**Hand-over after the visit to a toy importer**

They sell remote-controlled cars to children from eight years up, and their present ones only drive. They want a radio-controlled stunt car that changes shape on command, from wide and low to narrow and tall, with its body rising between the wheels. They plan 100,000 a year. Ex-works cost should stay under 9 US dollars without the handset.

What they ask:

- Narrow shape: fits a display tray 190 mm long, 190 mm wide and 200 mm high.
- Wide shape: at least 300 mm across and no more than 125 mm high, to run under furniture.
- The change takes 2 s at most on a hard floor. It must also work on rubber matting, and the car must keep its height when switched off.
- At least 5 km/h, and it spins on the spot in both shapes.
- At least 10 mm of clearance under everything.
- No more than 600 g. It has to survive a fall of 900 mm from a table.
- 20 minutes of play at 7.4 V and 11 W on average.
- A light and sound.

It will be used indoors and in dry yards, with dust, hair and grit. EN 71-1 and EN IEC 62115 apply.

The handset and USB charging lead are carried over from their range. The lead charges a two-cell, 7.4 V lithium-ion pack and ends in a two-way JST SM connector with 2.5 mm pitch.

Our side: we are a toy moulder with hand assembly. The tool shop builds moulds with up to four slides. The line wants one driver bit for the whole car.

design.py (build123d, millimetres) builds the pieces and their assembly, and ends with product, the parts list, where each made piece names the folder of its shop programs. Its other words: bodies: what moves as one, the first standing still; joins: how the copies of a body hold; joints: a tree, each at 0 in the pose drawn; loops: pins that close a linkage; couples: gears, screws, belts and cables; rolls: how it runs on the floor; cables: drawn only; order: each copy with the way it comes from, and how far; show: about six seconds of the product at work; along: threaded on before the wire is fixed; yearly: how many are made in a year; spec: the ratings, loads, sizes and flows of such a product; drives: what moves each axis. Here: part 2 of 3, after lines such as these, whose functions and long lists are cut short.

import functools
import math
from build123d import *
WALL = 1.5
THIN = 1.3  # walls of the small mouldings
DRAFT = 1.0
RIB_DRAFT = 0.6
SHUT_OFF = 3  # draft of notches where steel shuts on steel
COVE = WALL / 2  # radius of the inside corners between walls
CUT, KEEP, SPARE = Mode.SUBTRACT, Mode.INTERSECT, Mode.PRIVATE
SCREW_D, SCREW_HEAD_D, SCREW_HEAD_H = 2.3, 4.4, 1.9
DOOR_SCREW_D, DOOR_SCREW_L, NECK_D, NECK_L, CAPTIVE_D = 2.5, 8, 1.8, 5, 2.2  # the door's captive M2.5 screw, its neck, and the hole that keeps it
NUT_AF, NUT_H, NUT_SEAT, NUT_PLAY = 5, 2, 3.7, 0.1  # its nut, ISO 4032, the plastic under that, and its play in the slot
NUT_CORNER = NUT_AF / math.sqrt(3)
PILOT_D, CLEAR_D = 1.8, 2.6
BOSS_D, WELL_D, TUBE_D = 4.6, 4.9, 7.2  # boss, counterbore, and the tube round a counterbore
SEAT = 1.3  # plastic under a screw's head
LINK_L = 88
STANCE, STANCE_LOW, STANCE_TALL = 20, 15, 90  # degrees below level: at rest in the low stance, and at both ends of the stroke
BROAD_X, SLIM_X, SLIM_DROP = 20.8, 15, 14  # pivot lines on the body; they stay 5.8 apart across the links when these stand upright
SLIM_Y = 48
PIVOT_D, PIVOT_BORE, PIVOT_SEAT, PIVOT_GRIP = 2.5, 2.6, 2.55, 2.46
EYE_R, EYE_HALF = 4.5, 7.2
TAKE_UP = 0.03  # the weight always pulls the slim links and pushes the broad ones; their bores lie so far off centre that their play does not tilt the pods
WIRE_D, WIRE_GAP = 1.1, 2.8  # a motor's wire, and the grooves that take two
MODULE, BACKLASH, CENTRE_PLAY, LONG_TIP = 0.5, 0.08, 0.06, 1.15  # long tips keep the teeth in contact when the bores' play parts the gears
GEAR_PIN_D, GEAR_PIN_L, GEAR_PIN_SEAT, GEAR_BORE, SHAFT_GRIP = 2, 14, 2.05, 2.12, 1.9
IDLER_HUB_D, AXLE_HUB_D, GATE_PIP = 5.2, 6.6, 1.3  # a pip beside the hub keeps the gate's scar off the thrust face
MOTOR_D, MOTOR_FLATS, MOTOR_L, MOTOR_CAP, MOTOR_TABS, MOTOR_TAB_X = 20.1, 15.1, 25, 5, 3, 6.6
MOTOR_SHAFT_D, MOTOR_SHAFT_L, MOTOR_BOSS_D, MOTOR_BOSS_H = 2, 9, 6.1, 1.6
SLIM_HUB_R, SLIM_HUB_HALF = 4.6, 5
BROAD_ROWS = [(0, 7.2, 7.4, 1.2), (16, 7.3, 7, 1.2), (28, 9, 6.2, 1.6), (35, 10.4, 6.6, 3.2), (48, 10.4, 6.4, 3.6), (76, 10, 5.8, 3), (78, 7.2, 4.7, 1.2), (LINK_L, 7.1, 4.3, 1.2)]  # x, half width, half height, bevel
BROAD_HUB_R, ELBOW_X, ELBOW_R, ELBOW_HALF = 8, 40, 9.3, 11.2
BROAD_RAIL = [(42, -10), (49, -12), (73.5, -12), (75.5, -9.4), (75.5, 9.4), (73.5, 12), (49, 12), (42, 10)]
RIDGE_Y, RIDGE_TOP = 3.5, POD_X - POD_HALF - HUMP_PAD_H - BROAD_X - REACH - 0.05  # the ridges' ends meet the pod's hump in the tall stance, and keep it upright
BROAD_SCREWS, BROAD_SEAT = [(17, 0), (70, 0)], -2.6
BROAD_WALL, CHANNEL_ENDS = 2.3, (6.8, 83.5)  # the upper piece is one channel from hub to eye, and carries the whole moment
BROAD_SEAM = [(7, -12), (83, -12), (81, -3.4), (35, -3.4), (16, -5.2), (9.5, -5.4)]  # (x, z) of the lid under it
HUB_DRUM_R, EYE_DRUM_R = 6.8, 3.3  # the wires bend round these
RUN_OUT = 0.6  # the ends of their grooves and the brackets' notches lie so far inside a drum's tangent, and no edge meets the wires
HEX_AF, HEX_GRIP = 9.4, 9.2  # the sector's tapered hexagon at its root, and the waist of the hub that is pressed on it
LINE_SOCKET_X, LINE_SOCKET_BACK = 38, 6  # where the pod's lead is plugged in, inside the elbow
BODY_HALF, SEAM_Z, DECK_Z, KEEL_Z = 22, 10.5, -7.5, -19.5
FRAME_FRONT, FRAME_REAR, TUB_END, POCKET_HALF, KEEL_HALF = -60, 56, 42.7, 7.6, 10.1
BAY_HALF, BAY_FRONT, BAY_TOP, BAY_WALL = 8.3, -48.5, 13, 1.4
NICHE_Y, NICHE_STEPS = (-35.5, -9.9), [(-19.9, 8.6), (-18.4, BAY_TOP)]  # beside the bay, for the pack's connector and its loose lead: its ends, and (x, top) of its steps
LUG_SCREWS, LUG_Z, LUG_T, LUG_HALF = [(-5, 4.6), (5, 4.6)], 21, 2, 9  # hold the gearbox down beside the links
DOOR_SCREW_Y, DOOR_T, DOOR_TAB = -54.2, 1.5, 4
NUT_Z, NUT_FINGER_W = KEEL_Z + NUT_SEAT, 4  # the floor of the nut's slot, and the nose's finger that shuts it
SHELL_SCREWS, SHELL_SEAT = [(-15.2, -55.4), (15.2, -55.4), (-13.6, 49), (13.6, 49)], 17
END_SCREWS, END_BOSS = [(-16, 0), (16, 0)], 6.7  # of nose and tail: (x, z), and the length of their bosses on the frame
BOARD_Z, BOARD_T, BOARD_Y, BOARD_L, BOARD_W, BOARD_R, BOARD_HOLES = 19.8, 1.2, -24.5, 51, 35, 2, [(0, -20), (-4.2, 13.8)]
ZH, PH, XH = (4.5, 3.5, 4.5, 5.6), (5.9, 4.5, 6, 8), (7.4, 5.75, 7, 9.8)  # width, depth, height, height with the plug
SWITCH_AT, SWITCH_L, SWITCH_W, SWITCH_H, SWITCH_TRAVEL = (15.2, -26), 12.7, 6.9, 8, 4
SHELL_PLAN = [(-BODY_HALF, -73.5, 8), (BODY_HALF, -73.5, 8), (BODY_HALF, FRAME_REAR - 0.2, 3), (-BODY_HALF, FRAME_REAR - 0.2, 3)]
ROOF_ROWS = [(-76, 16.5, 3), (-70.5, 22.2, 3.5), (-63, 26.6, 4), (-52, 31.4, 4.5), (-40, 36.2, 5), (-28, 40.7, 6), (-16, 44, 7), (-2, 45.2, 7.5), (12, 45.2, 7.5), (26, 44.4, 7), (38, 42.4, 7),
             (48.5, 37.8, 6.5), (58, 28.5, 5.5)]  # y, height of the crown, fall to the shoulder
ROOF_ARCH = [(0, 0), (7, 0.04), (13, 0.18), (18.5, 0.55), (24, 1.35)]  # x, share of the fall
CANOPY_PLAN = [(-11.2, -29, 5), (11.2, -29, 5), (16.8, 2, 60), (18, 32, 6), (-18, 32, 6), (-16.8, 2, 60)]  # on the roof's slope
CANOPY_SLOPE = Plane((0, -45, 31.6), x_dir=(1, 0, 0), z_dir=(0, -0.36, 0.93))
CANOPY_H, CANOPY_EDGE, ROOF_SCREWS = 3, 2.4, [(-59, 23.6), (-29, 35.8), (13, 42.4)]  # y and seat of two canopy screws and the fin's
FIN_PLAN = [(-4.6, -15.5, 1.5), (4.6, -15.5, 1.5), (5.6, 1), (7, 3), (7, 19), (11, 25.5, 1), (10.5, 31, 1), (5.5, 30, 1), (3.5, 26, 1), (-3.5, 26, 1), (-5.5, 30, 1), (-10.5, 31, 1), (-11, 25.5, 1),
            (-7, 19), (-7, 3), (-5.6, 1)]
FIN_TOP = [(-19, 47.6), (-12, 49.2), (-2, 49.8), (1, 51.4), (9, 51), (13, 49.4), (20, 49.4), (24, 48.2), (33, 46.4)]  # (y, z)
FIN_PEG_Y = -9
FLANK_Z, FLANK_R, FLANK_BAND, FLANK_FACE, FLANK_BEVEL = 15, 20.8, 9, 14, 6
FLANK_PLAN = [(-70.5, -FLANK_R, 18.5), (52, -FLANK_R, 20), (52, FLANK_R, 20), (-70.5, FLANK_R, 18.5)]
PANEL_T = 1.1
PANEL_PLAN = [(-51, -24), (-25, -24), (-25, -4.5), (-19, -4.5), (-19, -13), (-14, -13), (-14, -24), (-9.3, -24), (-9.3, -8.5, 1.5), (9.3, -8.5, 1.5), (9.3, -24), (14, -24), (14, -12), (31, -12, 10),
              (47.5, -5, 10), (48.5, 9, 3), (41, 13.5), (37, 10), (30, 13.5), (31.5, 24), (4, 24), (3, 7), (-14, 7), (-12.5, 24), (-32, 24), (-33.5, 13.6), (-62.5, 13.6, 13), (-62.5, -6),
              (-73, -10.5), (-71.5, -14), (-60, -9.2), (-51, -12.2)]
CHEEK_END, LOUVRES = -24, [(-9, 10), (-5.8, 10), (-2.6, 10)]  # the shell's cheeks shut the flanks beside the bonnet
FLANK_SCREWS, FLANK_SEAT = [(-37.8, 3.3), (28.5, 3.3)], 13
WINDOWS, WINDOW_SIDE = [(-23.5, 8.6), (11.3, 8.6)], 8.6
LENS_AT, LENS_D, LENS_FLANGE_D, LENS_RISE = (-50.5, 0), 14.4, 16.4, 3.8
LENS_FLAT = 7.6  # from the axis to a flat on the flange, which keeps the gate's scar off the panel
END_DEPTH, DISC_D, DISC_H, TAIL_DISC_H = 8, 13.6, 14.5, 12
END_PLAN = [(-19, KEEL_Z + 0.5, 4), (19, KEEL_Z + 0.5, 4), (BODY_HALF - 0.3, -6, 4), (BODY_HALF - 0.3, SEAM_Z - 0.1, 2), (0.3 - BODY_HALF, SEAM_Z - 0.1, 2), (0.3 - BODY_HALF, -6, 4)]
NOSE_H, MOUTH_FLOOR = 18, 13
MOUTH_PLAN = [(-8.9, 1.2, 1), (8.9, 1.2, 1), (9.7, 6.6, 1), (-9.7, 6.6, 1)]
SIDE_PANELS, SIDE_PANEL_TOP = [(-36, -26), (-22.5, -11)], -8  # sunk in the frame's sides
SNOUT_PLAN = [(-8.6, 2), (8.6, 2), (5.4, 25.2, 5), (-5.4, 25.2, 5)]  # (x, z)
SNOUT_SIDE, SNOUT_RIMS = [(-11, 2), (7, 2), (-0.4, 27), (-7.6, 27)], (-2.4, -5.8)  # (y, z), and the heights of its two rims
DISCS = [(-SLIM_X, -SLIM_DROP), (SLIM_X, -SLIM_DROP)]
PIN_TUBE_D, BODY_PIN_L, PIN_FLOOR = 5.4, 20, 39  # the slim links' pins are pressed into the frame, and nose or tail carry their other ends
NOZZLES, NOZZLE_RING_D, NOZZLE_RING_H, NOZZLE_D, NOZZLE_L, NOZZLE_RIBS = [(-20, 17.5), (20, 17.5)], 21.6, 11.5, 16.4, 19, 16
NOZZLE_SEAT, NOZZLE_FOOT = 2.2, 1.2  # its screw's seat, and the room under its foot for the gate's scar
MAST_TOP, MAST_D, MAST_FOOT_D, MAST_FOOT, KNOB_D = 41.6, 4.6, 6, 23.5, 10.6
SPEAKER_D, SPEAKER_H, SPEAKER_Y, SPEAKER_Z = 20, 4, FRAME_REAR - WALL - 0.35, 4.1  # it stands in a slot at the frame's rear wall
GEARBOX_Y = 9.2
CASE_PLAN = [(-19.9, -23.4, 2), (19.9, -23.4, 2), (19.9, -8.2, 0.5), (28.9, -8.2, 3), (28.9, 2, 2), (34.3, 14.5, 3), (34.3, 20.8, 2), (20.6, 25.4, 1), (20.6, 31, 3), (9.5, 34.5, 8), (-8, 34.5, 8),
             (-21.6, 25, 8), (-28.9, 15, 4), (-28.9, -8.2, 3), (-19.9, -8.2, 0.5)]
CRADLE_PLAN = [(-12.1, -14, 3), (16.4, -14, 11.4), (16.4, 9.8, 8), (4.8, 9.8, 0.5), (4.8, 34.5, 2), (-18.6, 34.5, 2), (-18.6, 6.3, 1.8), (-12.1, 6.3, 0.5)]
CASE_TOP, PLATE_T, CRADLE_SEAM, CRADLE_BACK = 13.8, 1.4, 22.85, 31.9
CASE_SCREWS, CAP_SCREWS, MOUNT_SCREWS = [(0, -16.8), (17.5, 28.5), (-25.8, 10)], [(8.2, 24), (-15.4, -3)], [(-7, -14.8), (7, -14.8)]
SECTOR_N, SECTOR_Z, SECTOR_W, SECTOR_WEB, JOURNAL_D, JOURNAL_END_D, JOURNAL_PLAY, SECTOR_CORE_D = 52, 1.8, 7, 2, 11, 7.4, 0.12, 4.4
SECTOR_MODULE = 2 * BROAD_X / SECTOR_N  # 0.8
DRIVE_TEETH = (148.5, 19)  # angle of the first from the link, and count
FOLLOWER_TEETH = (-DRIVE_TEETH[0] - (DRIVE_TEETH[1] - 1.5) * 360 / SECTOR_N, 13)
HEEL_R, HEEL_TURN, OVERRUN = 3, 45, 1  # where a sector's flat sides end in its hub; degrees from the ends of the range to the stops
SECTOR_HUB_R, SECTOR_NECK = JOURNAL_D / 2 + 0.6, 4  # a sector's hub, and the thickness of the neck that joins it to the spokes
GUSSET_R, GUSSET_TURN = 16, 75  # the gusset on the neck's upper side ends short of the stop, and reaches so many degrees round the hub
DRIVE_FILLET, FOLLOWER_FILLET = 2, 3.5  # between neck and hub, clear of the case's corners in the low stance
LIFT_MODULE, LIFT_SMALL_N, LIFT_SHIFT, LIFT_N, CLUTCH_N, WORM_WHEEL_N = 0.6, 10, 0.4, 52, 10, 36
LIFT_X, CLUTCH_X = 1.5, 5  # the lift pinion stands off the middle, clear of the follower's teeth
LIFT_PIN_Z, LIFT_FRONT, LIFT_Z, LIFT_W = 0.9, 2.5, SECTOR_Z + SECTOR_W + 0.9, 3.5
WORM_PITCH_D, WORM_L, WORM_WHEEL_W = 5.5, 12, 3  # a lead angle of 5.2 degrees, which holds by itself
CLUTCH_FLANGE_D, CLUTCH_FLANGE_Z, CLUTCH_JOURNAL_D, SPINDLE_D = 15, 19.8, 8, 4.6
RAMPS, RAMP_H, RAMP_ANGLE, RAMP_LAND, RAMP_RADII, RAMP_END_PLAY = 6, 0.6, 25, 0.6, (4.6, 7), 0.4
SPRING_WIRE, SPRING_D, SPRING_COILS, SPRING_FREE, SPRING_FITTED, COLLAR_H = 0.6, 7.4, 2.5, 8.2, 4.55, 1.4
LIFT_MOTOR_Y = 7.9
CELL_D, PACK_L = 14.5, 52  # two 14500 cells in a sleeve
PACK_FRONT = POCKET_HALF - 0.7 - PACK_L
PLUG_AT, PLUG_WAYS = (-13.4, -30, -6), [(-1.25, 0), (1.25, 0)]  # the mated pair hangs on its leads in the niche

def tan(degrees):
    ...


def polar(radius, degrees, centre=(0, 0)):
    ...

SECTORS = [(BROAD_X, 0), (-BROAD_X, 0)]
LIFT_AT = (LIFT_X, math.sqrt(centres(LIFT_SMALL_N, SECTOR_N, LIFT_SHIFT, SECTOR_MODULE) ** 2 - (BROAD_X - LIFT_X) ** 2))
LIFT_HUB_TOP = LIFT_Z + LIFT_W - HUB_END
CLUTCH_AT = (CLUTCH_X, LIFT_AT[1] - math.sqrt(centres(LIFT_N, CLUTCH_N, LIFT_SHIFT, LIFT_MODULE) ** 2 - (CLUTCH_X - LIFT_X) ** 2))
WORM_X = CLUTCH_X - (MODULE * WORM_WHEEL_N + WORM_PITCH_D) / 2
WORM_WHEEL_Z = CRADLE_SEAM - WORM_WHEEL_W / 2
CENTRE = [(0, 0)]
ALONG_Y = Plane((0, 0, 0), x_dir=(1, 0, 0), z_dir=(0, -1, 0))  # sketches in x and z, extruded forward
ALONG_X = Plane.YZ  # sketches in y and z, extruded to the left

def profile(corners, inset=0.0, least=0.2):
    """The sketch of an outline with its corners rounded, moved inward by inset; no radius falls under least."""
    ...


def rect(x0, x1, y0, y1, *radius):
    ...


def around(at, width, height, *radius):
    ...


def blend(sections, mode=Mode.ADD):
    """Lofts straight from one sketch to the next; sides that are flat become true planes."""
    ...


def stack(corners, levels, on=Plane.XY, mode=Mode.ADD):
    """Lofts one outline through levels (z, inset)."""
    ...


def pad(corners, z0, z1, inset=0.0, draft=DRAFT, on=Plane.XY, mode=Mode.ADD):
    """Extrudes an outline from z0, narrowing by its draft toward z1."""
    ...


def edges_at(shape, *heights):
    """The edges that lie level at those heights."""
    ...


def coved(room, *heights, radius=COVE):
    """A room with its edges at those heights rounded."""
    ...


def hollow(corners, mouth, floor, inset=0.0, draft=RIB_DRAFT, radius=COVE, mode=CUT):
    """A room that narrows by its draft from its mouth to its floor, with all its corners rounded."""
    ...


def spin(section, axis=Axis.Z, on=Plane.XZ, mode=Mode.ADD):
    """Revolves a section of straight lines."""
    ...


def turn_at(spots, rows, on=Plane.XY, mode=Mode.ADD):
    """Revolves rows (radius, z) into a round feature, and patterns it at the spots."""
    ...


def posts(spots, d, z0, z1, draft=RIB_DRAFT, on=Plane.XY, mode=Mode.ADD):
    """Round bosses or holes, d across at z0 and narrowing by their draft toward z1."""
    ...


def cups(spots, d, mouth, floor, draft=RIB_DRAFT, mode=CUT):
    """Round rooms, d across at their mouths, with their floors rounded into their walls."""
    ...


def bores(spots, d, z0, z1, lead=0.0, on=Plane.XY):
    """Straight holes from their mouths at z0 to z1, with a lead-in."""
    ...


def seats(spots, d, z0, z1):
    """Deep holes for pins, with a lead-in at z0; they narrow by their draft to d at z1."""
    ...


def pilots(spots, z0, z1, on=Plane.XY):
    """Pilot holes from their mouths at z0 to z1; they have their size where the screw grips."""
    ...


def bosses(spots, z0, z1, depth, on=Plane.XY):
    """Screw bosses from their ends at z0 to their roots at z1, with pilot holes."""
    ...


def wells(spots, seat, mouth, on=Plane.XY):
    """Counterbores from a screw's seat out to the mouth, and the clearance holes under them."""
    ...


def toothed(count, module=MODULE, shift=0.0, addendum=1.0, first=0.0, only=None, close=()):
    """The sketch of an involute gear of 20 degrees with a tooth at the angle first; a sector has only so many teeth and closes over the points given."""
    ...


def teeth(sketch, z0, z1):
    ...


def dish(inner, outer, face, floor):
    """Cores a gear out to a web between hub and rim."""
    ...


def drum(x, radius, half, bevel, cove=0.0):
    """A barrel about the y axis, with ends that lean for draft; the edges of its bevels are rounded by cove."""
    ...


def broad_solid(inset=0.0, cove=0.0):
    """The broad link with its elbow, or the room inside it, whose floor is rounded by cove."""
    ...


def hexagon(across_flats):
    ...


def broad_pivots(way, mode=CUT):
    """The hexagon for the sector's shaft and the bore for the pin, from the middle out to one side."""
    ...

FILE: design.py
def broad_channel(wall=BROAD_WALL):
    """The room in the upper piece, which is open downward."""
    lean = 12 * tan(DRAFT)
    section = lambda w, h, b: [(-w - lean, -12), (w + lean, -12), (w - 0.05, h - b), (w - b, h), (b - w, h), (0.05 - w, h - b)]
    rows = [(min(max(x - wall * (x > ELBOW_X), CHANNEL_ENDS[0]), CHANNEL_ENDS[1]), w - wall - 0.1, h - wall, b / 1.5) for x, w, h, b in BROAD_ROWS]
    with BuildPart() as room:
        blend([ALONG_X.offset(x) * profile(section(*row)) for x, *row in rows])
        drum(ELBOW_X, ELBOW_R - wall, ELBOW_HALF - wall - 1.6, 2)
        pad(rect(*CHANNEL_ENDS, -15, 15), -11, ELBOW_R, mode=KEEP)
    return room.part


def broad_lid(inset=0.0):
    """All that lies under the seam."""
    return pad(BROAD_SEAM, -15, 15, inset, 0, ALONG_Y, SPARE)


def wire_grooves():
    """The wires are laid in from below, round a drum in the hub and one in the eye. Each groove runs out upward at its end of the link."""
    with BuildPart() as grooves:
        for x, radius, inner, outer in ((0, HUB_DRUM_R, CHANNEL_ENDS[0] + 3, -BROAD_HUB_R - 1), (LINK_L, EYE_DRUM_R, CHANNEL_ENDS[1] - 2, LINK_L + EYE_R + 1)):
            for start, way in ((inner, -1), (x + math.copysign(radius - RUN_OUT, outer - x), 1)):
                pad(rect(start, outer, -WIRE_GAP / 2, WIRE_GAP / 2), 0, way * (BROAD_HUB_R + 1), draft=-DRAFT)
            posts([(x, 0)], 2 * radius, -WIRE_GAP, WIRE_GAP, 0, ALONG_Y, CUT)
    return grooves.part


LINE_SEAT = rect(LINE_SOCKET_X - LINE_SOCKET_BACK - 0.1, LINE_SOCKET_X + PH[3] + 0.1, -PH[0] / 2 - 0.05, PH[0] / 2 + 0.05)


def make_broad_link_top():
    """Hub and eye are closed rings of this piece."""
    with BuildPart() as link:
        add(broad_solid())
        drum(0, BROAD_HUB_R, EYE_HALF + 0.1, 0.5)
        drum(LINK_L, EYE_R, EYE_HALF, 0.5)
        for way in (-1, 1):
            stack(BROAD_RAIL, [(0, 0), (way * 1.6, 0.1), (way * 3, 1.4)])
            ridge = [(45, 5.8), (47, 8), (72, RIDGE_TOP), (77, RIDGE_TOP), (78.4, 4.8)]
            blend([ALONG_X.offset(x) * profile([(way * RIDGE_Y + y, height) for y, height in ((-1.3, 4.4), (1.3, 4.4), (1, z), (-1, z))]) for x, z in ridge])
        add([broad_channel(), broad_lid(), wire_grooves()], mode=CUT)
        add(pad(LINE_SEAT, -2, ELBOW_R, -1.1, -RIB_DRAFT, mode=SPARE) & broad_solid(THIN))  # the seat of the pod's connector
        pad(LINE_SEAT, PH[1] / 2 + 0.05, -3, draft=-RIB_DRAFT, mode=CUT)
        pad(around((LINE_SOCKET_X + 1, 0), 19, 3.4), 3.8, -3, draft=-RIB_DRAFT, mode=CUT)
        pad(around((ELBOW_X, 0), 7, 3.2), 5.8, 3, draft=-DRAFT, mode=CUT)
        for way in (-1, 1):
            shoulder = Plane((0, way * 8.5, 4.45), x_dir=(1, 0, 0), z_dir=(0, way, 1))
            posts([(51.5 + 3.8 * k, 0) for k in range(6)], 3.4, 0.3, -0.35, 55, shoulder, CUT)  # dimples
            broad_pivots(way)
        neck = Plane((22, 0, 6.6), x_dir=(12, 0, -0.8), z_dir=(0.8, 0, 12))
        for k in range(4):
            pad(around((0, 2.6 * (k - 1.5)), 10, 1.2), 0.1, -0.4, draft=15, on=neck, mode=CUT)
        add(Pos(ELBOW_X, 0, 0) * Rot(90, 0, 0) * Torus(ELBOW_R + 0.5, 1, mode=SPARE) & pad(around((ELBOW_X, 0), 11, 4), 6.8, 12, draft=0, mode=SPARE), mode=CUT)  # the crease over the elbow
        bosses(BROAD_SCREWS, BROAD_SEAT + SEAT, 5, 5.2)
    return link.part


def make_broad_link_bottom():
    with BuildPart() as lid:
        add(broad_solid())
        add(broad_lid(0.05), mode=KEEP)
        add(broad_solid(THIN, COVE), mode=CUT)
        posts(BROAD_SCREWS, TUBE_D - 0.2, -0.4, -5.8, -DRAFT)
        posts(BROAD_SCREWS, BOSS_D + 0.2, -0.4, BROAD_SEAT + SEAT, 3, mode=CUT)
        wells(BROAD_SCREWS, BROAD_SEAT, -7.5)
        add(pad(around((LINE_SOCKET_X + 1, 0), 8, 1.2), -PH[1] / 2 - 0.05, -ELBOW_R, draft=-RIB_DRAFT, mode=SPARE) & broad_solid(THIN / 2))  # keeps the connector in its seat
    return lid.part


# ---------------------------------------------------------------- body


def frame_body(inset=0.0):
    """Two tubs on a spine, with a pocket for each broad link between them; inset moves their skin inward."""
    with BuildPart() as body:
        for way, end in ((-1, FRAME_FRONT), (1, FRAME_REAR)):
            lean = (SEAM_Z - KEEL_Z - 2) * tan(RIB_DRAFT)
            floor = [(KEEL_Z + (2.2 if inset else 2), inset + lean), (KEEL_Z + inset, inset + lean + 0.6)]
            stack(rect(-BODY_HALF, BODY_HALF, way * POCKET_HALF, way * (TUB_END + 0.2), 1), [(SEAM_Z, inset), *floor])
            pad(rect(-BODY_HALF, BODY_HALF, way * 20, end, 3), SEAM_Z, DECK_Z + inset, inset, RIB_DRAFT)
        pad(rect(-KEEL_HALF, KEEL_HALF, FRAME_FRONT, POCKET_HALF + 4), SEAM_Z, KEEL_Z + inset, inset, RIB_DRAFT)
    return body.part


def bay(grown=0.0, mouth=KEEL_Z):
    """The room for the pack, with the niche beside it."""
    with BuildPart() as room:
        hollow(rect(-BAY_HALF, BAY_HALF, BAY_FRONT, POCKET_HALF - 0.1, 1), mouth, BAY_TOP + grown, -grown, mode=Mode.ADD)
        for x, top in NICHE_STEPS:
            hollow(rect(x + max(grown - 0.9, 0) * (top < SEAM_Z), 0, *NICHE_Y, 1), mouth, top + grown, -grown, mode=Mode.ADD)
    return room.part


def frame_rooms():
    """Hollows the frame round the bay: over both decks, and down into the tubs and the spine."""
    side, near, far, front, spine = BODY_HALF - WALL, POCKET_HALF + WALL, TUB_END + 0.2 - WALL, FRAME_FRONT + WALL, KEEL_HALF - WALL
    wall = BAY_WALL - (SEAM_Z - KEEL_Z - 1) * tan(RIB_DRAFT)
    bay_side, bay_front, niche_front = BAY_HALF + wall, BAY_FRONT - wall, NICHE_Y[0] - wall
    front_deck = [(-side, front, WALL), (side, front, WALL), (side, niche_front, 0), (bay_side, niche_front, 0), (bay_side, bay_front, 1 + wall), (-bay_side, bay_front, 1 + wall),
                  (-bay_side, niche_front, 0), (-side, niche_front, 0)]
    for deck in (front_deck, rect(-side, side, TUB_END - 5, FRAME_REAR - WALL, WALL)):
        hollow(deck, SEAM_Z, DECK_Z + WALL)
    for tub in ((bay_side, side, -far, -near), (-side, -bay_side, -far, niche_front), (-spine, spine, front, bay_front), (-side, side, near, far)):
        hollow(rect(*tub, COVE), SEAM_Z, KEEL_Z + WALL)


GEARBOX_GAPS = [rect(way * 12.4, way * (BODY_HALF + 1.5), POCKET_HALF - 1, GEARBOX_Y + CASE_TOP + PLATE_T + SCREW_HEAD_H + 0.6) for way in (-1, 1)]
GEARBOX_GAP_Z = CASE_PLAN[2][1] - 0.2
BAY_WIRE_HOLE = (PLUG_AT[0], NICHE_Y[1] - 3)


def sound_window(mode=CUT):
    """In the frame's rear wall, before the speaker"""
    return pad(rect(-6.5, 6.5, FRAME_REAR - 3, FRAME_REAR + 1.5), SEAM_Z, SPEAKER_Z - 6, draft=SHUT_OFF, mode=mode)


def nut_slot(mouth=FRAME_FRONT - 1, mode=CUT):
    """The door's nut slides in from the front, with its flats between the walls and a roof over it"""
    half, end, lead_in = (NUT_AF + NUT_PLAY) / 2, DOOR_SCREW_Y + NUT_CORNER + NUT_PLAY, FRAME_FRONT + 0.8
    lean = (end - lead_in) * tan(RIB_DRAFT)
    rows = [(end, 0, 0), (lead_in, lean, 0), (FRAME_FRONT, lean + 0.5, 0.5), (mouth, lean + 0.5, 0.5)]  # y, and how far walls and roof, and floor, fall back
    return blend([ALONG_Y.offset(-y) * profile(rect(-half - out, half + out, NUT_Z - down, NUT_Z + NUT_H + NUT_PLAY + out)) for y, out, down in rows], mode)


def make_frame():
    tub_face = TUB_END - 0.1
    with BuildPart() as frame:
        add(frame_body())
        add(bay(BAY_WALL, KEEL_Z + 1))
        frame_rooms()
        for way in (-1, 1):  # the speaker's slot
            pad(rect(way * 8.6, way * 11.4, SPEAKER_Y - 2.3, FRAME_REAR - 1), DECK_Z + 1, SPEAKER_Z + 4, draft=RIB_DRAFT)
        pad(rect(-SPEAKER_D / 2 - 0.05, SPEAKER_D / 2 + 0.05, SPEAKER_Y - 1, SPEAKER_Y + 0.1), DECK_Z + WALL, SEAM_Z, draft=-RIB_DRAFT, mode=CUT)
        posts(SHELL_SCREWS, TUBE_D, SHELL_SEAT, DECK_Z + 0.5, -RIB_DRAFT)
        bosses([(x, y + BOARD_Y) for x, y in BOARD_HOLES], BOARD_Z, BAY_TOP + 0.5, 5.6)
        bosses(LUG_SCREWS, LUG_Z, BAY_TOP + 0.5, LUG_Z - BAY_TOP - BAY_WALL)
        for y in (BOARD_Y - 3, BOARD_Y + 24.8):  # ribs under the board
            pad(around((0, y), 2 * BAY_HALF, 1), BOARD_Z, BAY_TOP + 0.5, draft=-RIB_DRAFT)
        nut_roof = NUT_Z + NUT_H + NUT_PLAY + WALL
        pad(rect(-4.4, 4.4, FRAME_FRONT + 1, BAY_FRONT - 0.7), KEEL_Z + 0.5, nut_roof)
        nut_slot()
        bores([(0, DOOR_SCREW_Y)], DOOR_SCREW_D + 0.3, KEEL_Z, nut_roof, 0.3)
        pad(around(SWITCH_AT, SWITCH_W + 2.6, SWITCH_L + 2.6), KEEL_Z + 0.5, KEEL_Z + WALL + 4)
        pad(around(SWITCH_AT, SWITCH_W + 0.1, SWITCH_L + 0.1), KEEL_Z + WALL, KEEL_Z + WALL + 4, draft=-DRAFT, mode=CUT)
        pad(around(SWITCH_AT, 4, SWITCH_TRAVEL + 5, 0.5), KEEL_Z, KEEL_Z + WALL, draft=0, mode=CUT)
        for way, end in ((-1, FRAME_FRONT), (1, FRAME_REAR)):
            for side in (-1, 1):  # the end walls are doubled where the slim links' pins go in
                pad(rect(side * SLIM_X - BOSS_D / 2, side * SLIM_X + BOSS_D / 2, way * (PIN_FLOOR - 1.1), way * (tub_face - 0.6)), KEEL_Z + 1, 2.6 - SLIM_DROP)
            bores(DISCS, PIVOT_GRIP, -way * TUB_END, -way * PIN_FLOOR, 0.3, ALONG_Y)
            bosses(END_SCREWS, -end - way * END_BOSS, -end + way * 0.5, END_BOSS + 0.6, ALONG_Y)
        bores(MOUNT_SCREWS, CLEAR_D, -tub_face - 0.2, WALL + 0.3 - tub_face, on=ALONG_Y)
        add(bay(), mode=CUT)
        for way in (-1, 1):  # ribs that keep the pack off its own leads
            pad(around((way * 5, (BAY_FRONT + PACK_FRONT) / 2 - 0.3), 1.6, PACK_FRONT - BAY_FRONT + 0.4), BAY_TOP + 0.3, -6, draft=RIB_DRAFT)
            for ends in SIDE_PANELS:
                pad(rect(way * (BODY_HALF - 0.7), way * (BODY_HALF + 1), *ends), KEEL_Z, SIDE_PANEL_TOP, draft=RIB_DRAFT, mode=CUT)
        wells(SHELL_SCREWS, SHELL_SEAT - SEAT, DECK_Z)
        bores([BAY_WIRE_HOLE], 3, BAY_TOP, BAY_TOP + BAY_WALL + 0.1)
        sound_window()
        for gap in GEARBOX_GAPS:
            pad(gap, SEAM_Z, GEARBOX_GAP_Z, draft=SHUT_OFF, mode=CUT)
        pad(rect(-CASE_PLAN[1][0] - 0.1, CASE_PLAN[1][0] + 0.1, GEARBOX_Y - 0.1, GEARBOX_Y + CASE_TOP + PLATE_T + 0.2), KEEL_Z, SEAM_Z, draft=-RIB_DRAFT, mode=CUT)
        head = around((-CASE_SCREWS[0][0], GEARBOX_Y + CASE_TOP + PLATE_T), SCREW_HEAD_D + 1, 2 * (SCREW_HEAD_H + 0.6), COVE)
        pad(head, KEEL_Z, KEEL_Z + WALL, draft=-RIB_DRAFT, mode=CUT)  # clears the head of the gear case's lowest screw
    return frame.part


def make_battery_door():
    """Its upper face lies on z = 0."""
    with BuildPart() as door:
        pad(rect(-KEEL_HALF + 0.4, KEEL_HALF - 0.4, FRAME_FRONT + 0.4, GEARBOX_Y - 0.2, 2), 0, -DOOR_T)
        pad(rect(NICHE_STEPS[0][0] - 0.9, 0, NICHE_Y[0] - 1.2, NICHE_Y[1] + 1, 2), 0, -DOOR_T)  # over the niche
        pad(rect(-DOOR_TAB, DOOR_TAB, GEARBOX_Y - 1, GEARBOX_Y + THIN, 0.4), 0, -DOOR_T)
        for way in (-1, 1):  # ribs that centre it in the bay and carry the pack
            pad(rect(way * (BAY_HALF - 1.3), way * (BAY_HALF - 0.15), BAY_FRONT + 4, POCKET_HALF - 1.5), 0, 1.5, draft=3)
            pad(around((way * 2, POCKET_HALF - 1.5 - PACK_L / 2), 1.3, PACK_L - 6), 0, 3, draft=1.5)
        bores([(0, DOOR_SCREW_Y)], CAPTIVE_D, 0, -DOOR_T)
    return door.part


@functools.cache
def roof(lift=0.0):
    """All that lies under the shell's roof, raised by lift."""
    sections = []
    for k, (y, crown, fall) in enumerate(ROOF_ROWS):
        before, after = ROOF_ROWS[max(k - 1, 0)], ROOF_ROWS[min(k + 1, len(ROOF_ROWS) - 1)]
        slope = (after[1] - before[1]) / (after[0] - before[0])
        half = [(x, crown - fall * share + lift * math.hypot(1, slope, 2.2 * fall * share / max(x, 1))) for x, share in ROOF_ARCH]
        arch = [Vector(-x, y, z) for x, z in half[:0:-1]] + [Vector(x, y, z) for x, z in half]
        back = [arch[-1], Vector(arch[-1].X, y, 0), Vector(arch[0].X, y, 0), arch[0]]
        sections.append(Wire([Edge.make_spline(arch, parameters=[p.X for p in arch]), *[Edge.make_line(a, b) for a, b in zip(back, back[1:])]]))
    return Solid.make_loft(sections)


def shell_body(inset=0.0):
    return pad(SHELL_PLAN, SEAM_Z, 50, inset, RIB_DRAFT, mode=SPARE) & roof(-inset)


def shell_room():
    """The hollow, rounded where the roof meets the walls."""
    room = shell_body(WALL)
    return room.fillet(COVE, room.faces().sort_by(Axis.Z)[-1].edges())


SHELL_GAPS = [rect(way * 15, way * (BODY_HALF + 1.5), GEARBOX_Y - 1.4, GEARBOX_Y + CASE_TOP + PLATE_T + 1.4) for way in (-1, 1)]
SHELL_GAP_TOP = CASE_PLAN[8][1] + 0.3
LIGHT_WINDOW = rect(-8, 8, -53, -35, 3)  # under the canopy
SIDE_SCREWS = [(y, FLANK_Z + z) for y, z in FLANK_SCREWS]


def under_roof(spot, d, z):
    """A boss that hangs from the roof down to z."""
    return Solid.make_cone(d / 2, d / 2 + (50 - z) * tan(RIB_DRAFT), 50 - z, Plane((*spot, z))) & roof(-WALL / 2)


def mast_notch(mode=CUT):
    """For the foot of the tail's mast"""
    posts([(-NOZZLES[1][0], FRAME_REAR)], MAST_FOOT_D + 0.3, MAST_FOOT - 0.2, 40, -SHUT_OFF, mode=mode)


def cheek(way):
    """The wall that rises from the bonnet's side to the flank's rim, and shuts its hollow."""
    (front, _, radius), top = FLANK_PLAN[3], FLANK_Z + FLANK_R
    side = [(front + 0.2, SEAM_Z - 1), (CHEEK_END, SEAM_Z - 1), (CHEEK_END, top), (front + 0.35, top, radius)]
    wall = pad(rect(way * (BODY_HALF - WALL - 0.5), way * BODY_HALF, front - 1, CHEEK_END + 1), SEAM_Z, top + 1, draft=RIB_DRAFT, mode=SPARE)
    return wall & pad(side, -BODY_HALF - 1, BODY_HALF + 1, draft=0, on=ALONG_X, mode=SPARE)


def make_shell():
    nose = SHELL_PLAN[0][1]
    with BuildPart() as shell:
        add([shell_body(), cheek(-1), cheek(1)])
        add(shell_room(), mode=CUT)
        add([under_roof(spot, BOSS_D, SHELL_SEAT) for spot in SHELL_SCREWS] + [under_roof((0, y), TUBE_D, z - SEAT) for y, z in ROOF_SCREWS])
        for spots, depth in ((SHELL_SCREWS[:2], 8.5), (SHELL_SCREWS[2:], 16)):
            pilots(spots, SHELL_SEAT, SHELL_SEAT + depth)
        for y, z in ROOF_SCREWS:
            wells([(0, y)], z, 48)
        bores([(0, FIN_PEG_Y)], 2.6, 48, 40)
        pad(LIGHT_WINDOW, 25, 45, draft=0, mode=CUT)
        for way in (-1, 1):
            bosses(SIDE_SCREWS, way * (BODY_HALF + FLANK_SEAT - SEAT), way * (BODY_HALF - 0.6), FLANK_SEAT - SEAT, ALONG_X)
            for x, y in ((5.5, nose), (16.5, nose + 0.35)):  # grooves of the nose
                pad(around((way * x, y), 1, 1.3), 24, SEAM_Z, mode=CUT)
        add(pad(around((0, -12.5), 2 * BODY_HALF + 2, 0.9), 30, 50, draft=0, mode=SPARE) - roof(-0.35), mode=CUT)  # the seam across the roof
        for gap in SHELL_GAPS:
            pad(gap, SEAM_Z, SHELL_GAP_TOP, draft=SHUT_OFF, mode=CUT)
        mast_notch()
    return shell.part


def canopy_hood(inset=0.0):
    hood = pad(CANOPY_PLAN, -4.5, 9, inset * 1.15 - 2.2, 28, CANOPY_SLOPE, SPARE) & roof(CANOPY_H - inset)
    return hood if inset else hood.fillet(CANOPY_EDGE, hood.faces().sort_by(Axis(CANOPY_SLOPE.origin, CANOPY_SLOPE.z_dir))[-1].edges())


def roof_boss(y, z, top):
    """A boss that reaches from a piece on the roof down to its seat in the shell."""
    return (Solid.make_cone(BOSS_D / 2, BOSS_D / 2 + 0.1, 9.5, Plane((0, y, z))) & top) - Solid.make_cylinder(PILOT_D / 2, 5.3, Plane((0, y, z)))


def canopy_bosses():
    return [roof_boss(y, z, roof(CANOPY_H - WALL / 2)) for y, z in ROOF_SCREWS[:2]]


def make_canopy():
    with BuildPart() as canopy:
        add(canopy_hood())
        add(canopy_hood(WALL), mode=CUT)
        add(roof(0.05), mode=CUT)
        add(canopy_bosses())
    return canopy.part


def fin_hood(inset=0.0):
    side = [(FIN_TOP[0][0], 30), (FIN_TOP[-1][0], 30), *[(y, z - inset) for y, z in FIN_TOP[::-1]]]
    return pad(FIN_PLAN, 39, 53, inset - 0.3, 2, mode=SPARE) & pad(side, -14, 14, draft=0, on=ALONG_X, mode=SPARE)


def fin_room():
    """The hollow, rounded where the top meets the walls."""
    plan, side = [(*corner, 0)[:3] for corner in FIN_PLAN], [(FIN_TOP[0][0], 30), (FIN_TOP[-1][0], 30), *[(y, z - THIN, 2) for y, z in FIN_TOP[::-1]]]
    walls = blend([Pos(0, 0, z) * profile(plan, THIN - 0.3 + (z - 39) * tan(2), COVE) for z in (39, 53)], SPARE)
    room = (walls & pad(side, -14, 14, draft=0, on=ALONG_X, mode=SPARE)).solid()
    tops = room.faces().filter_by(lambda face: face.normal_at().Z > 0.5)
    return room.fillet(THIN / 2, Shell(tops).edges().filter_by(lambda edge: sum(edge in face.edges() for face in tops) == 1))


def fin_bosses():
    return [roof_boss(*ROOF_SCREWS[2], fin_hood(THIN / 2)), Solid.make_cone(1.2, 1.3, 6, Plane((0, FIN_PEG_Y, 43)))]


def make_fin():
    with BuildPart() as fin:
        add(fin_hood())
        add(fin_room(), mode=CUT)
        add(roof(0.05), mode=CUT)
        add(fin_bosses())
    return fin.part


def flank_body(inset=0.0):
    """The left flank with its bevel; a negative inset gives the faces of the panel on it."""
    lean = FLANK_BAND * tan(3)
    return stack(FLANK_PLAN, [(0, inset), (FLANK_BAND - 0.4 * inset, inset + lean), (FLANK_FACE - inset, FLANK_BEVEL + 0.4 * inset)], mode=SPARE)


def flank_room():
    """The hollow, rounded at both edges of the bevel."""
    return coved(flank_body(WALL), FLANK_BAND - 0.4 * WALL, FLANK_FACE - WALL, radius=WALL)


LINK_NOTCH = rect(-9.3, 9.3, -FLANK_R - 3, -8.5, 1.5)
GEARBOX_NOTCH, GEARBOX_NOTCH_H = rect(0, GEARBOX_Y + CASE_TOP + PLATE_T + 0.5, -FLANK_R - 3, -FLANK_R + 4), CASE_PLAN[3][0] - BODY_HALF + 0.3


def make_left_flank():
    with BuildPart() as flank:
        add(flank_body())
        add(flank_room(), mode=CUT)
        pad(LINK_NOTCH, 0, FLANK_FACE, draft=-DRAFT, mode=CUT)
        pad(GEARBOX_NOTCH, 0, GEARBOX_NOTCH_H, draft=3, mode=CUT)
        bores(FLANK_SCREWS, TUBE_D + 0.2, FLANK_FACE, FLANK_FACE - WALL)
        for at in WINDOWS:
            pad(around(at, WINDOW_SIDE - 0.6, WINDOW_SIDE - 0.6, 0.5), FLANK_FACE, FLANK_FACE - WALL, draft=0, mode=CUT)
        for at in LOUVRES:
            pad(around((0, 0), 1.2, 3.6), FLANK_FACE, FLANK_FACE - 0.4, draft=20, on=Plane((*at, 0)).rotated((0, 0, 20)), mode=CUT)
    return flank.part


def make_left_panel():
    face = FLANK_FACE + PANEL_T
    with BuildPart() as panel:
        add(flank_body(-PANEL_T))
        add(flank_body(-0.04), mode=CUT)
        pad(PANEL_PLAN, 0, face + 1, mode=KEEP)
        pad(GEARBOX_NOTCH, 0, GEARBOX_NOTCH_H, draft=3, mode=CUT)
        turn_at([LENS_AT], [(9.8, FLANK_FACE + 0.04), (9.7, face), (9, face + 1)])  # bezel
        bores([LENS_AT], LENS_FLANGE_D + 0.2, FLANK_FACE, FLANK_FACE + 1.05)
        bores([LENS_AT], LENS_D + 0.2, FLANK_FACE, face + 1)
        posts(FLANK_SCREWS, TUBE_D, FLANK_FACE + 0.1, FLANK_SEAT - SEAT)
        wells(FLANK_SCREWS, FLANK_SEAT, face + 1)
        for at in WINDOWS:
            pad(around(at, WINDOW_SIDE, WINDOW_SIDE, 0.5), FLANK_FACE, face, draft=-3, mode=CUT)
    return panel.part


def make_right_flank():
    with BuildPart() as flank:
        add(mirror(make_left_flank(), Plane.YZ, mode=SPARE))
    return flank.part


def make_right_panel():
    with BuildPart() as panel:
        add(mirror(make_left_panel(), Plane.YZ, mode=SPARE))
    return panel.part


def make_lens():
    r, flange = LENS_D / 2, LENS_FLANGE_D / 2
    with BuildPart() as lens:
        with BuildSketch(Plane.XZ):
            with BuildLine():
                Polyline((0, LENS_RISE), (0, LENS_RISE - THIN))
                TangentArc((0, LENS_RISE - THIN), (r - THIN, 1), tangent=(1, 0))
                Polyline((r - THIN, 1), (r - THIN + 0.1, 0), (flange, 0), (flange, 1), (r, 1), (r - 0.05, 2))
                TangentArc((0, LENS_RISE), (r - 0.05, 2), tangent=(1, 0))
            make_face()
        revolve(axis=Axis.Z)
        pad(rect(LENS_FLAT, flange + 1, -r, r), 0, 1, draft=-DRAFT, mode=CUT)
    return lens.part


def end_cup(inset=0.0, disc=DISC_H):
    """What nose and tail share: a cup with a round boss over each slim link's pin."""
    stack(END_PLAN, [(0, inset), (END_DEPTH - 1 - inset / 2, inset + 0.2), (END_DEPTH - inset, inset + 1.2)])
    r = DISC_D / 2 - inset
    turn_at(DISCS, [(r + 0.2, 0), (r, disc - 0.5 - inset), (r - 0.5, disc - inset)])

def end_fixings(frame_end, disc):
    tube_end = SLIM_Y + SLIM_HUB_HALF + 0.3 - abs(frame_end)
    posts(DISCS, PIN_TUBE_D, tube_end, disc - 1, -RIB_DRAFT)
    for x, y in DISCS:  # ribs that brace each tube against its link's pull
        for rib in (rect(x, x + math.copysign(5.9, x), y - 0.5, y + 0.5), rect(x - 0.5, x + 0.5, y - 5.9, y)):
            pad(rib, 0.3, disc - 1, draft=-RIB_DRAFT)
    pin_end = PIN_FLOOR + BODY_PIN_L + 0.1 - abs(frame_end)
    seats(DISCS, PIVOT_SEAT, tube_end, pin_end)
    posts(DISCS, PILOT_D, pin_end, disc - WALL, mode=CUT)
    for x, y in DISCS:  # the slot across each boss
        pad(around((0, 0), 1.2, DISC_D - 2.4), disc, disc - 0.55, draft=3, on=Plane((x, y, 0)).rotated((0, 0, math.copysign(40, x))), mode=CUT)
    posts(END_SCREWS, BOSS_D + 0.3, END_DEPTH - WALL - 0.1, END_BOSS, 0, mode=CUT)
    bores(END_SCREWS, CLEAR_D, END_BOSS, END_DEPTH + 0.1)


def snout(side, inset, plan_inset):
    add(pad(SNOUT_PLAN, -20, 20, plan_inset, 0, ALONG_Y, SPARE) & pad(side, -20, 20, inset, 0, ALONG_X, SPARE))


def nose_body(inset=0.0):
    top = SEAM_Z - 0.2
    with BuildPart() as body:
        end_cup(inset)
        front = pad([(-9.2, -8.5), (9.2, -8.5), (12.2, top), (-12.2, top)], 0, MOUTH_FLOOR - inset if inset else NOSE_H + 1, inset, 1.8, mode=SPARE)
        add(front & pad([(-12, -5), (15, -5), (15, NOSE_H), (5.6, NOSE_H), (-6, 11), (-12, -1)], -20, 20, inset, 0, ALONG_X, SPARE))
        blend([Pos(0, 0, z - (inset + 0.6 * bool(inset)) * (z > 12)) * profile(rect(-w, w, y0, top - 0.02 * z, 0.8), inset) for z, w, y0 in ((5, 21.3, 3.6), (9.6, 20.6, 4.2), (13.6, 15, 6))])
        if not inset:
            pad(MOUTH_PLAN, NOSE_H, MOUTH_FLOOR, draft=2, mode=CUT)
        snout(SNOUT_SIDE, inset, inset)
    return body.part


def make_nose():
    with BuildPart() as nose:
        add(nose_body())
        for y in SNOUT_RIMS:
            snout([(y - 1.1, 2), (y + 1.1, 2), (y + 0.6, 27), (y - 0.6, 27)], 0, -0.8)
        add(nose_body(WALL), mode=CUT)
        pad(rect(-10.6, 10.6, 6.6, SEAM_Z - 0.85, 0.5), NOSE_H - 1, NOSE_H + 1, draft=5)  # brow
        for way in (-1, 1):
            pad(around((way * 11.1, 7.9), 1.6, 3.6, 0.4), 12.5, NOSE_H + 1.4, draft=2)
            pad([(way * 9.4, -9), (way * 12.6, -9), (way * 13.2, 4), (way * 11.4, 4)][::way], END_DEPTH - 0.5, END_DEPTH + 3, draft=4)  # struts from the bosses to the brow
        for y in (-14.4, -17):  # bars between the bosses
            pad(around((0, y), 2 * SLIM_X - DISC_D + 2.6, 1.5), END_DEPTH - 0.5, END_DEPTH + 3, draft=3)
        end_fixings(FRAME_FRONT, DISC_H)
        finger_end = FRAME_FRONT - DOOR_SCREW_Y + NUT_CORNER + 2 * NUT_PLAY
        pad(around((0, NUT_Z + NUT_H / 2), NUT_FINGER_W, THIN), END_DEPTH - WALL / 2, finger_end, draft=RIB_DRAFT)  # shuts the door's nut in its slot
    return nose.part


def tail_room(inset):
    """The hollow of the cup, which keeps clear of the nozzles' rings."""
    with BuildPart() as room:
        blend([Pos(0, 0, z) * profile(END_PLAN, inset + z * tan(1.6), COVE + 0.1) for z in (0, END_DEPTH - inset)])
        posts(NOZZLES, NOZZLE_RING_D - 2 * (WALL - inset), 0, NOZZLE_RING_H, -DRAFT, mode=CUT)
        fillet(edges_at(room, END_DEPTH - inset), COVE)
        cups(DISCS, DISC_D + 0.4 - 2 * inset, 0, TAIL_DISC_H - inset, DRAFT, Mode.ADD)
    return room.part


def scar_room(mode=CUT):
    """Keeps the tail off the scar of the shell's gate"""
    pad(around((0, SEAM_Z), 7, 4.4), 0, 0.5, draft=10, mode=mode)


def make_tail():
    mast_x, ring_top = NOZZLES[1][0], NOZZLES[1][1] + NOZZLE_RING_D / 2
    with BuildPart() as tail:
        end_cup(disc=TAIL_DISC_H)
        posts(NOZZLES, NOZZLE_RING_D, 0, NOZZLE_RING_H, 3)
        web_top = NOZZLES[0][1] + 3
        pad(rect(-14, 14, SEAM_Z - 1, web_top), 0, WALL)
        fillet([edge for edge in edges_at(tail, WALL) if edge.center().Y < web_top - 0.1], COVE)  # the web between the rings runs into them and the cup
        add(tail_room(WALL), mode=CUT)
        scar_room()
        mast = [(0, MAST_FOOT), (MAST_FOOT_D / 2, MAST_FOOT), (MAST_FOOT_D / 2, ring_top), (MAST_D / 2, MAST_TOP - 4.4), (KNOB_D / 2, MAST_TOP - 2.6), (KNOB_D / 2, MAST_TOP - 1.2),
                (KNOB_D / 2 - 1.6, MAST_TOP - 0.15), (0, MAST_TOP)]
        spin([(mast_x + r, y) for r, y in mast], Axis((mast_x, 0, 0), (0, 1, 0)), Plane.XY)
        cups(NOZZLES, NOZZLE_D + 1.6, NOZZLE_RING_H, WALL)
        for x, y in NOZZLES:
            posts([(x, y)], TUBE_D, WALL, WALL + 2, 3)
        wells(NOZZLES, NOZZLE_SEAT, 0)
        for k in range(-2, 3):  # the speaker's grille
            pad(around((0, 3 * k), 15.4 - 1.5 * k * k, 1.6, 0.6), END_DEPTH, END_DEPTH - WALL, draft=0, mode=CUT)
        for way in (-1, 1):  # the nick in the mast's knob
            pad(around((mast_x, MAST_TOP), 2, 1.2), 0, way * KNOB_D / 2, draft=-2, mode=CUT)
        end_fixings(FRAME_REAR, TAIL_DISC_H)
    return tail.part


def make_nozzle():
    """Its ring's floor lies at z = 0; it stands on its boss, with its foot clear."""
    r, foot = NOZZLE_D / 2, NOZZLE_FOOT
    with BuildPart() as nozzle:
        spin([(r - THIN - 0.2, foot), (r, foot), (r - 0.9, NOZZLE_L - 1), (r - 1.7, NOZZLE_L), (r - 3, NOZZLE_L), (r - 3.6, NOZZLE_L - 1.6), (0, NOZZLE_L - 1.6), (0, NOZZLE_L - 1.6 - THIN), (r - THIN - 1, NOZZLE_L - 1.6 - THIN)])
        for k in range(NOZZLE_RIBS):
            blend([Rot(0, 0, (k + 0.5) * 360 / NOZZLE_RIBS) * Pos(0, 0, z) * profile(rect(r0, r1, -w, w)) for z, r0, r1, w in ((foot, r - 0.6, r + 0.45, 0.85), (NOZZLE_L - 1.2, r - 1.3, r - 0.1, 0.6))])
        bosses(CENTRE, 2, NOZZLE_L - 2, NOZZLE_L - 5)
    return nozzle.part


# ---------------------------------------------------------------- stance gearbox


SECTOR_FOOT = 0.335 * 360 / SECTOR_N  # degrees from the middle of a tooth to its foot


def stop_ribs():
    """Each flat side of each sector meets a rib with its outer end, a little beyond the range."""
    inside, root = pad(CASE_PLAN, CASE_TOP, 0, THIN / 2, RIB_DRAFT, mode=SPARE), SECTOR_MODULE * (SECTOR_N / 2 - 1.25)
    for centre, (first, count), way in zip(SECTORS, (DRIVE_TEETH, FOLLOWER_TEETH), (-1, 1)):
        for stance, sense in ((STANCE_LOW - OVERRUN, -way), (STANCE_TALL + OVERRUN, way)):
            tooth = 90 + way * (90 + stance) + first + (count - 1) * 360 / SECTOR_N * (sense > 0)
            foot, heel = polar(root, tooth + SECTOR_FOOT * sense, centre), polar(HEEL_R, tooth - HEEL_TURN * sense, centre)
            side = Plane((*foot, 0), x_dir=Vector(heel) - Vector(foot), z_dir=(0, 0, 1))
            add(pad(rect(0.4, 3.2, 0, -9 * sense), PLATE_T, SECTOR_Z + SECTOR_W, draft=RIB_DRAFT, on=side, mode=SPARE) & inside)


def make_gear_case():
    lug_z = LUG_SCREWS[0][1] - GEARBOX_Y
    with BuildPart() as case:
        pad(CASE_PLAN, CASE_TOP, 0, draft=RIB_DRAFT)
        hollow(CASE_PLAN, CASE_TOP, PLATE_T, THIN)
        bosses(CASE_SCREWS, CASE_TOP, PLATE_T, CASE_TOP - PLATE_T)
        stop_ribs()
        pad(rect(-LUG_HALF, LUG_HALF, LUG_Z, LUG_Z + LUG_T), 0, lug_z - 2.6, -0.05, RIB_DRAFT)
        for x, _ in LUG_SCREWS:  # the lug's cheeks, and its slots for the screws
            blend([Pos(0, 0, z) * profile(rect(math.copysign(LUG_HALF - THIN, x), math.copysign(LUG_HALF, x), LUG_Z + 0.5, LUG_Z + h), lean) for z, h, lean in ((0, 8, 0), (lug_z - 2.4, LUG_T + 0.6, 0.08))])
            pad(around((x, LUG_Z + LUG_T / 2), CLEAR_D + 0.1, LUG_T + 1), lug_z - 2.7, lug_z + CLEAR_D / 2, mode=CUT)
        posts(SECTORS, JOURNAL_D + 2, PLATE_T, SECTOR_Z - 0.2)
        posts(SECTORS, JOURNAL_D + 3.2, 0, -PLATE_T, DRAFT)
        bores([(x, y - TAKE_UP) for x, y in SECTORS], JOURNAL_D + JOURNAL_PLAY, SECTOR_Z - 0.2, -PLATE_T, 0.3)
        posts([LIFT_AT], BOSS_D, LIFT_FRONT - 0.2, PLATE_T, -DRAFT)
        bores([LIFT_AT], GEAR_PIN_SEAT, LIFT_FRONT - 0.2, LIFT_PIN_Z, 0.2)
        pad(rect(-DOOR_TAB - 0.2, DOOR_TAB + 0.2, KEEL_Z - DOOR_T - 0.05, KEEL_Z + 0.1), 0, PLATE_T, draft=0, mode=CUT)  # takes the door's tab
    return case.part


def cradle_notches(side, mode=CUT):
    """For the motor's rear bearing and its tags, on that side of the seam."""
    motor_end = LIFT_MOTOR_Y + MOTOR_L
    posts([(WORM_X, CRADLE_SEAM)], MOTOR_BOSS_D + 0.1, 0.2 - motor_end, -motor_end - 2, 0, ALONG_Y, mode)
    for way in (-1, 1):
        pad(around((WORM_X + way * MOTOR_TAB_X, motor_end + 1), 2.4, 3), CRADLE_SEAM, CRADLE_SEAM + side * 1.6, draft=3, mode=mode)


def cradle(side, floor):
    """The wall that carries the motor's front bearing, from the seam through the motor's axis to the floor."""
    pad(rect(CRADLE_PLAN[0][0] + 0.5, -1.6, LIFT_MOTOR_Y - 1.5, LIFT_MOTOR_Y - 0.12), CRADLE_SEAM, floor, draft=-RIB_DRAFT)
    bores([(WORM_X, CRADLE_SEAM)], MOTOR_BOSS_D + 0.1, 1.8 - LIFT_MOTOR_Y, -LIFT_MOTOR_Y, on=ALONG_Y)
    cradle_notches(side)


def make_motor_plate():
    back, boss_end = CASE_TOP + PLATE_T, SECTOR_Z + SECTOR_W + 0.8
    with BuildPart() as plate:
        pad(CRADLE_PLAN, back, CASE_TOP, -2 * COVE, 0)
        blend([Pos(0, 0, z) * profile(CRADLE_PLAN, (z - CRADLE_SEAM) * tan(RIB_DRAFT), COVE + 0.1) for z in (CRADLE_SEAM, back)])
        fillet(plate.faces().filter_by(Plane.XY).sort_by(Axis.Z)[1].inner_wires()[0].edges(), COVE)
        add(pad(CASE_PLAN, CASE_TOP, CRADLE_SEAM, draft=0, mode=SPARE) + pad(CRADLE_PLAN, CASE_TOP, CRADLE_SEAM, -0.2, 0, mode=SPARE), mode=KEEP)
        pad(CASE_PLAN, back, CASE_TOP, draft=0)
        hollow(CRADLE_PLAN, CRADLE_SEAM, back, THIN)
        cradle(-1, back)
        bosses(CAP_SCREWS, CRADLE_SEAM, back, CRADLE_SEAM - back)
        posts([CLUTCH_AT], CLUTCH_JOURNAL_D + 2.8, CLUTCH_FLANGE_Z - 0.1, back, -DRAFT)
        posts([CLUTCH_AT], CLUTCH_JOURNAL_D + 0.2, CLUTCH_FLANGE_Z - 0.1, CASE_TOP, mode=CUT)
        posts(SECTORS, JOURNAL_END_D + 2.8, boss_end, CASE_TOP, -DRAFT)
        seats([(x, y + TAKE_UP) for x, y in SECTORS], JOURNAL_END_D + JOURNAL_PLAY, boss_end, CASE_TOP)
        posts([LIFT_AT], BOSS_D, LIFT_HUB_TOP + 0.2, CASE_TOP, -DRAFT)
        bores([LIFT_AT], GEAR_PIN_SEAT, LIFT_HUB_TOP + 0.2, back, 0.3)
        pad(around((LIFT_X + 1.2, LIFT_AT[1]), 2.8, 3.6), back, back + 1)  # shuts the pin in, beside the motor
        bores(CASE_SCREWS, CLEAR_D, back, CASE_TOP)
    return plate.part


def make_motor_cap():
    with BuildPart() as cap:
        pad(CRADLE_PLAN, CRADLE_SEAM, CRADLE_BACK, draft=RIB_DRAFT)
        for x, y in CAP_SCREWS:
            pad(around((x + math.copysign(1, -x), y), 7.4, 6.4, 2), CRADLE_SEAM, CRADLE_SEAM + SEAT)
        posts(MOUNT_SCREWS, BOSS_D + 0.2, CRADLE_SEAM, CRADLE_BACK)
        hollow(CRADLE_PLAN, CRADLE_SEAM, CRADLE_BACK - PLATE_T, THIN)
        cradle(1, CRADLE_BACK - PLATE_T)
        bores(CAP_SCREWS, CLEAR_D, CRADLE_SEAM, CRADLE_SEAM + SEAT)
        pilots(MOUNT_SCREWS, CRADLE_BACK, CRADLE_SEAM)
        bores([CLUTCH_AT], SPINDLE_D + 0.2, CRADLE_BACK - PLATE_T, CRADLE_BACK, 0.3)
    return cap.part


def sector_neck(fan, tooth, way, radius):
    """The sketch of a sector's fan, rounded into its hub, with a gusset that way from the end tooth. It carries the link's whole moment."""
    gusset = [polar(GUSSET_R, tooth), polar(SECTOR_HUB_R - 0.2, tooth + way * GUSSET_TURN), polar(HEEL_R, tooth - way * 90)]
    neck = (fan + profile(gusset[::way]) + Face(Wire.make_circle(SECTOR_HUB_R))).face()
    return neck.fillet_2d(radius, [v for v in neck.vertices() if abs(math.hypot(v.X, v.Y) - SECTOR_HUB_R) < 0.001 and v.X < JOURNAL_D / 2])


def sector(first, count, upper, radius):
    """A toothed sector with its journals and the hexagon for its link, which points along x. upper is 1 if the last tooth is on top."""
    top, web = SECTOR_Z + SECTOR_W, SECTOR_Z + SECTOR_WEB
    last, rim = first + (count - 1) * 360 / SECTOR_N, SECTOR_MODULE * (SECTOR_N / 2 - 1.25) - 0.9
    fan = toothed(SECTOR_N, SECTOR_MODULE, first=first, only=count, close=[polar(HEEL_R, last - HEEL_TURN), polar(HEEL_R, first + HEEL_TURN)])
    teeth(fan, SECTOR_Z, top)
    teeth(sector_neck(fan, last if upper > 0 else first, upper, radius), SECTOR_Z, SECTOR_Z + SECTOR_NECK)
    pockets = round((last - first) / 42)
    for k in range(pockets):
        a, b = (first + (last - first) * j / pockets for j in (k, k + 1))
        a, b = a + 1.5 * (k == 0), b - 1.5 * (k == pockets - 1)
        hollow([(*polar(3, (first + last) / 2), 1.6), (*polar(rim, a), 2), (*polar(rim, (a + b) / 2), 4), (*polar(rim, b), 2)], top, web, 1.1, DRAFT)
    posts(CENTRE, JOURNAL_END_D + 1.8, web, top + 0.6)
    posts(CENTRE, JOURNAL_END_D, top + 0.6, CASE_TOP - 0.2, 0)
    link_face = EYE_HALF + 0.1 - GEARBOX_Y
    posts(CENTRE, JOURNAL_D, SECTOR_Z, link_face, 0)
    stack(hexagon(HEX_AF), [(link_face, 0), (link_face - 2 * EYE_HALF + 0.6, 0.14), (link_face - 2 * EYE_HALF, 0.5)])
    posts(CENTRE, SECTOR_CORE_D + 0.4, CASE_TOP, 0, mode=CUT)
    posts(CENTRE, SECTOR_CORE_D, link_face - 2 * EYE_HALF, -1.2, mode=CUT)


def make_drive_sector():
    with BuildPart() as gear:
        sector(*DRIVE_TEETH, -1, DRIVE_FILLET)
    return gear.part


def make_follower_sector():
    with BuildPart() as gear:
        sector(*FOLLOWER_TEETH, 1, FOLLOWER_FILLET)
    return gear.part


def make_lift_gear():
    top = LIFT_Z + LIFT_W
    with BuildPart() as gear:
        teeth(toothed(LIFT_SMALL_N, SECTOR_MODULE, LIFT_SHIFT), LIFT_FRONT, LIFT_Z)
        teeth(toothed(LIFT_N, LIFT_MODULE, addendum=LONG_TIP), LIFT_Z, top)
        dish(IDLER_HUB_D / 2, LIFT_MODULE * LIFT_N / 2 - 2.2, top, LIFT_Z + WALL)
        posts(CENTRE, IDLER_HUB_D + 1, top, LIFT_HUB_TOP, mode=CUT)
        bores(CENTRE, GEAR_BORE, LIFT_FRONT, top, 0.2)
    return gear.part


def ramps(play=0.0, end_play=0.0):
    """The clutch's ramps, or their pockets. Their ends are arcs about the axis, so that only the slopes ever touch."""
    (inner, outer), height = RAMP_RADII, RAMP_H + play
    land = RAMP_LAND / 2 + play
    foot = land + height / tan(RAMP_ANGLE)
    ring = spin(rect(inner - end_play, outer + end_play, WORM_WHEEL_Z - 1, WORM_WHEEL_Z + 2), mode=SPARE)
    planes = [Plane((0, 0, WORM_WHEEL_Z), x_dir=(*polar(1, 90 + k * 360 / RAMPS), 0), z_dir=(*polar(1, k * 360 / RAMPS), 0)) for k in range(RAMPS)]
    return [pad([(-foot, 0), (foot, 0), (land, height), (-land, height)], inner - 1.2, outer + 1, draft=0, on=on, mode=SPARE) & ring for on in planes]


def make_clutch_spindle():
    with BuildPart() as spindle:
        teeth(toothed(CLUTCH_N, LIFT_MODULE, LIFT_SHIFT), LIFT_Z, CASE_TOP)
        posts(CENTRE, CLUTCH_JOURNAL_D, CLUTCH_FLANGE_Z, CASE_TOP)
        posts(CENTRE, CLUTCH_FLANGE_D, CLUTCH_FLANGE_Z, WORM_WHEEL_Z)
        add(ramps())
        wheel_top, r = WORM_WHEEL_Z + WORM_WHEEL_W, SPINDLE_D / 2
        collar = wheel_top + SPRING_FITTED - COLLAR_H
        turn_at(CENTRE, [(r + 0.15, WORM_WHEEL_Z), (r + 0.15, wheel_top), (r + 0.1, collar), (r, collar), (r, collar + 2 * COLLAR_H), (r - 0.03, CRADLE_BACK - 0.6), (r - 0.3, CRADLE_BACK - 0.3)])
        posts(CENTRE, 2.6, LIFT_Z, CRADLE_BACK - 1.6, mode=CUT)
    return spindle.part


def make_worm_wheel():
    top = WORM_WHEEL_Z + WORM_WHEEL_W
    with BuildPart() as wheel:
        teeth(toothed(WORM_WHEEL_N), WORM_WHEEL_Z, top)
        add(ramps(0.02, RAMP_END_PLAY), mode=CUT)
        bores(CENTRE, SPINDLE_D + 0.45, WORM_WHEEL_Z, top, 0.3)
    return wheel.part


def make_clutch_collar():
    """Pressed on to a shoulder; should it creep, the motor cap stops it within 0.2."""
    with BuildPart() as collar:
        posts(CENTRE, SPRING_D + 1.6, 0, COLLAR_H)
        posts(CENTRE, SPRING_D - 2 * SPRING_WIRE - 0.1, 0, -COLLAR_H)
        bores(CENTRE, SPINDLE_D - 0.1, -COLLAR_H, COLLAR_H, 0.2)
    return collar.part


def make_clutch_spring():
    with BuildPart() as spring:
        posts(CENTRE, SPRING_D, 0, SPRING_FITTED, 0)
        bores(CENTRE, SPRING_D - 2 * SPRING_WIRE, 0, SPRING_FITTED)
    return spring.part
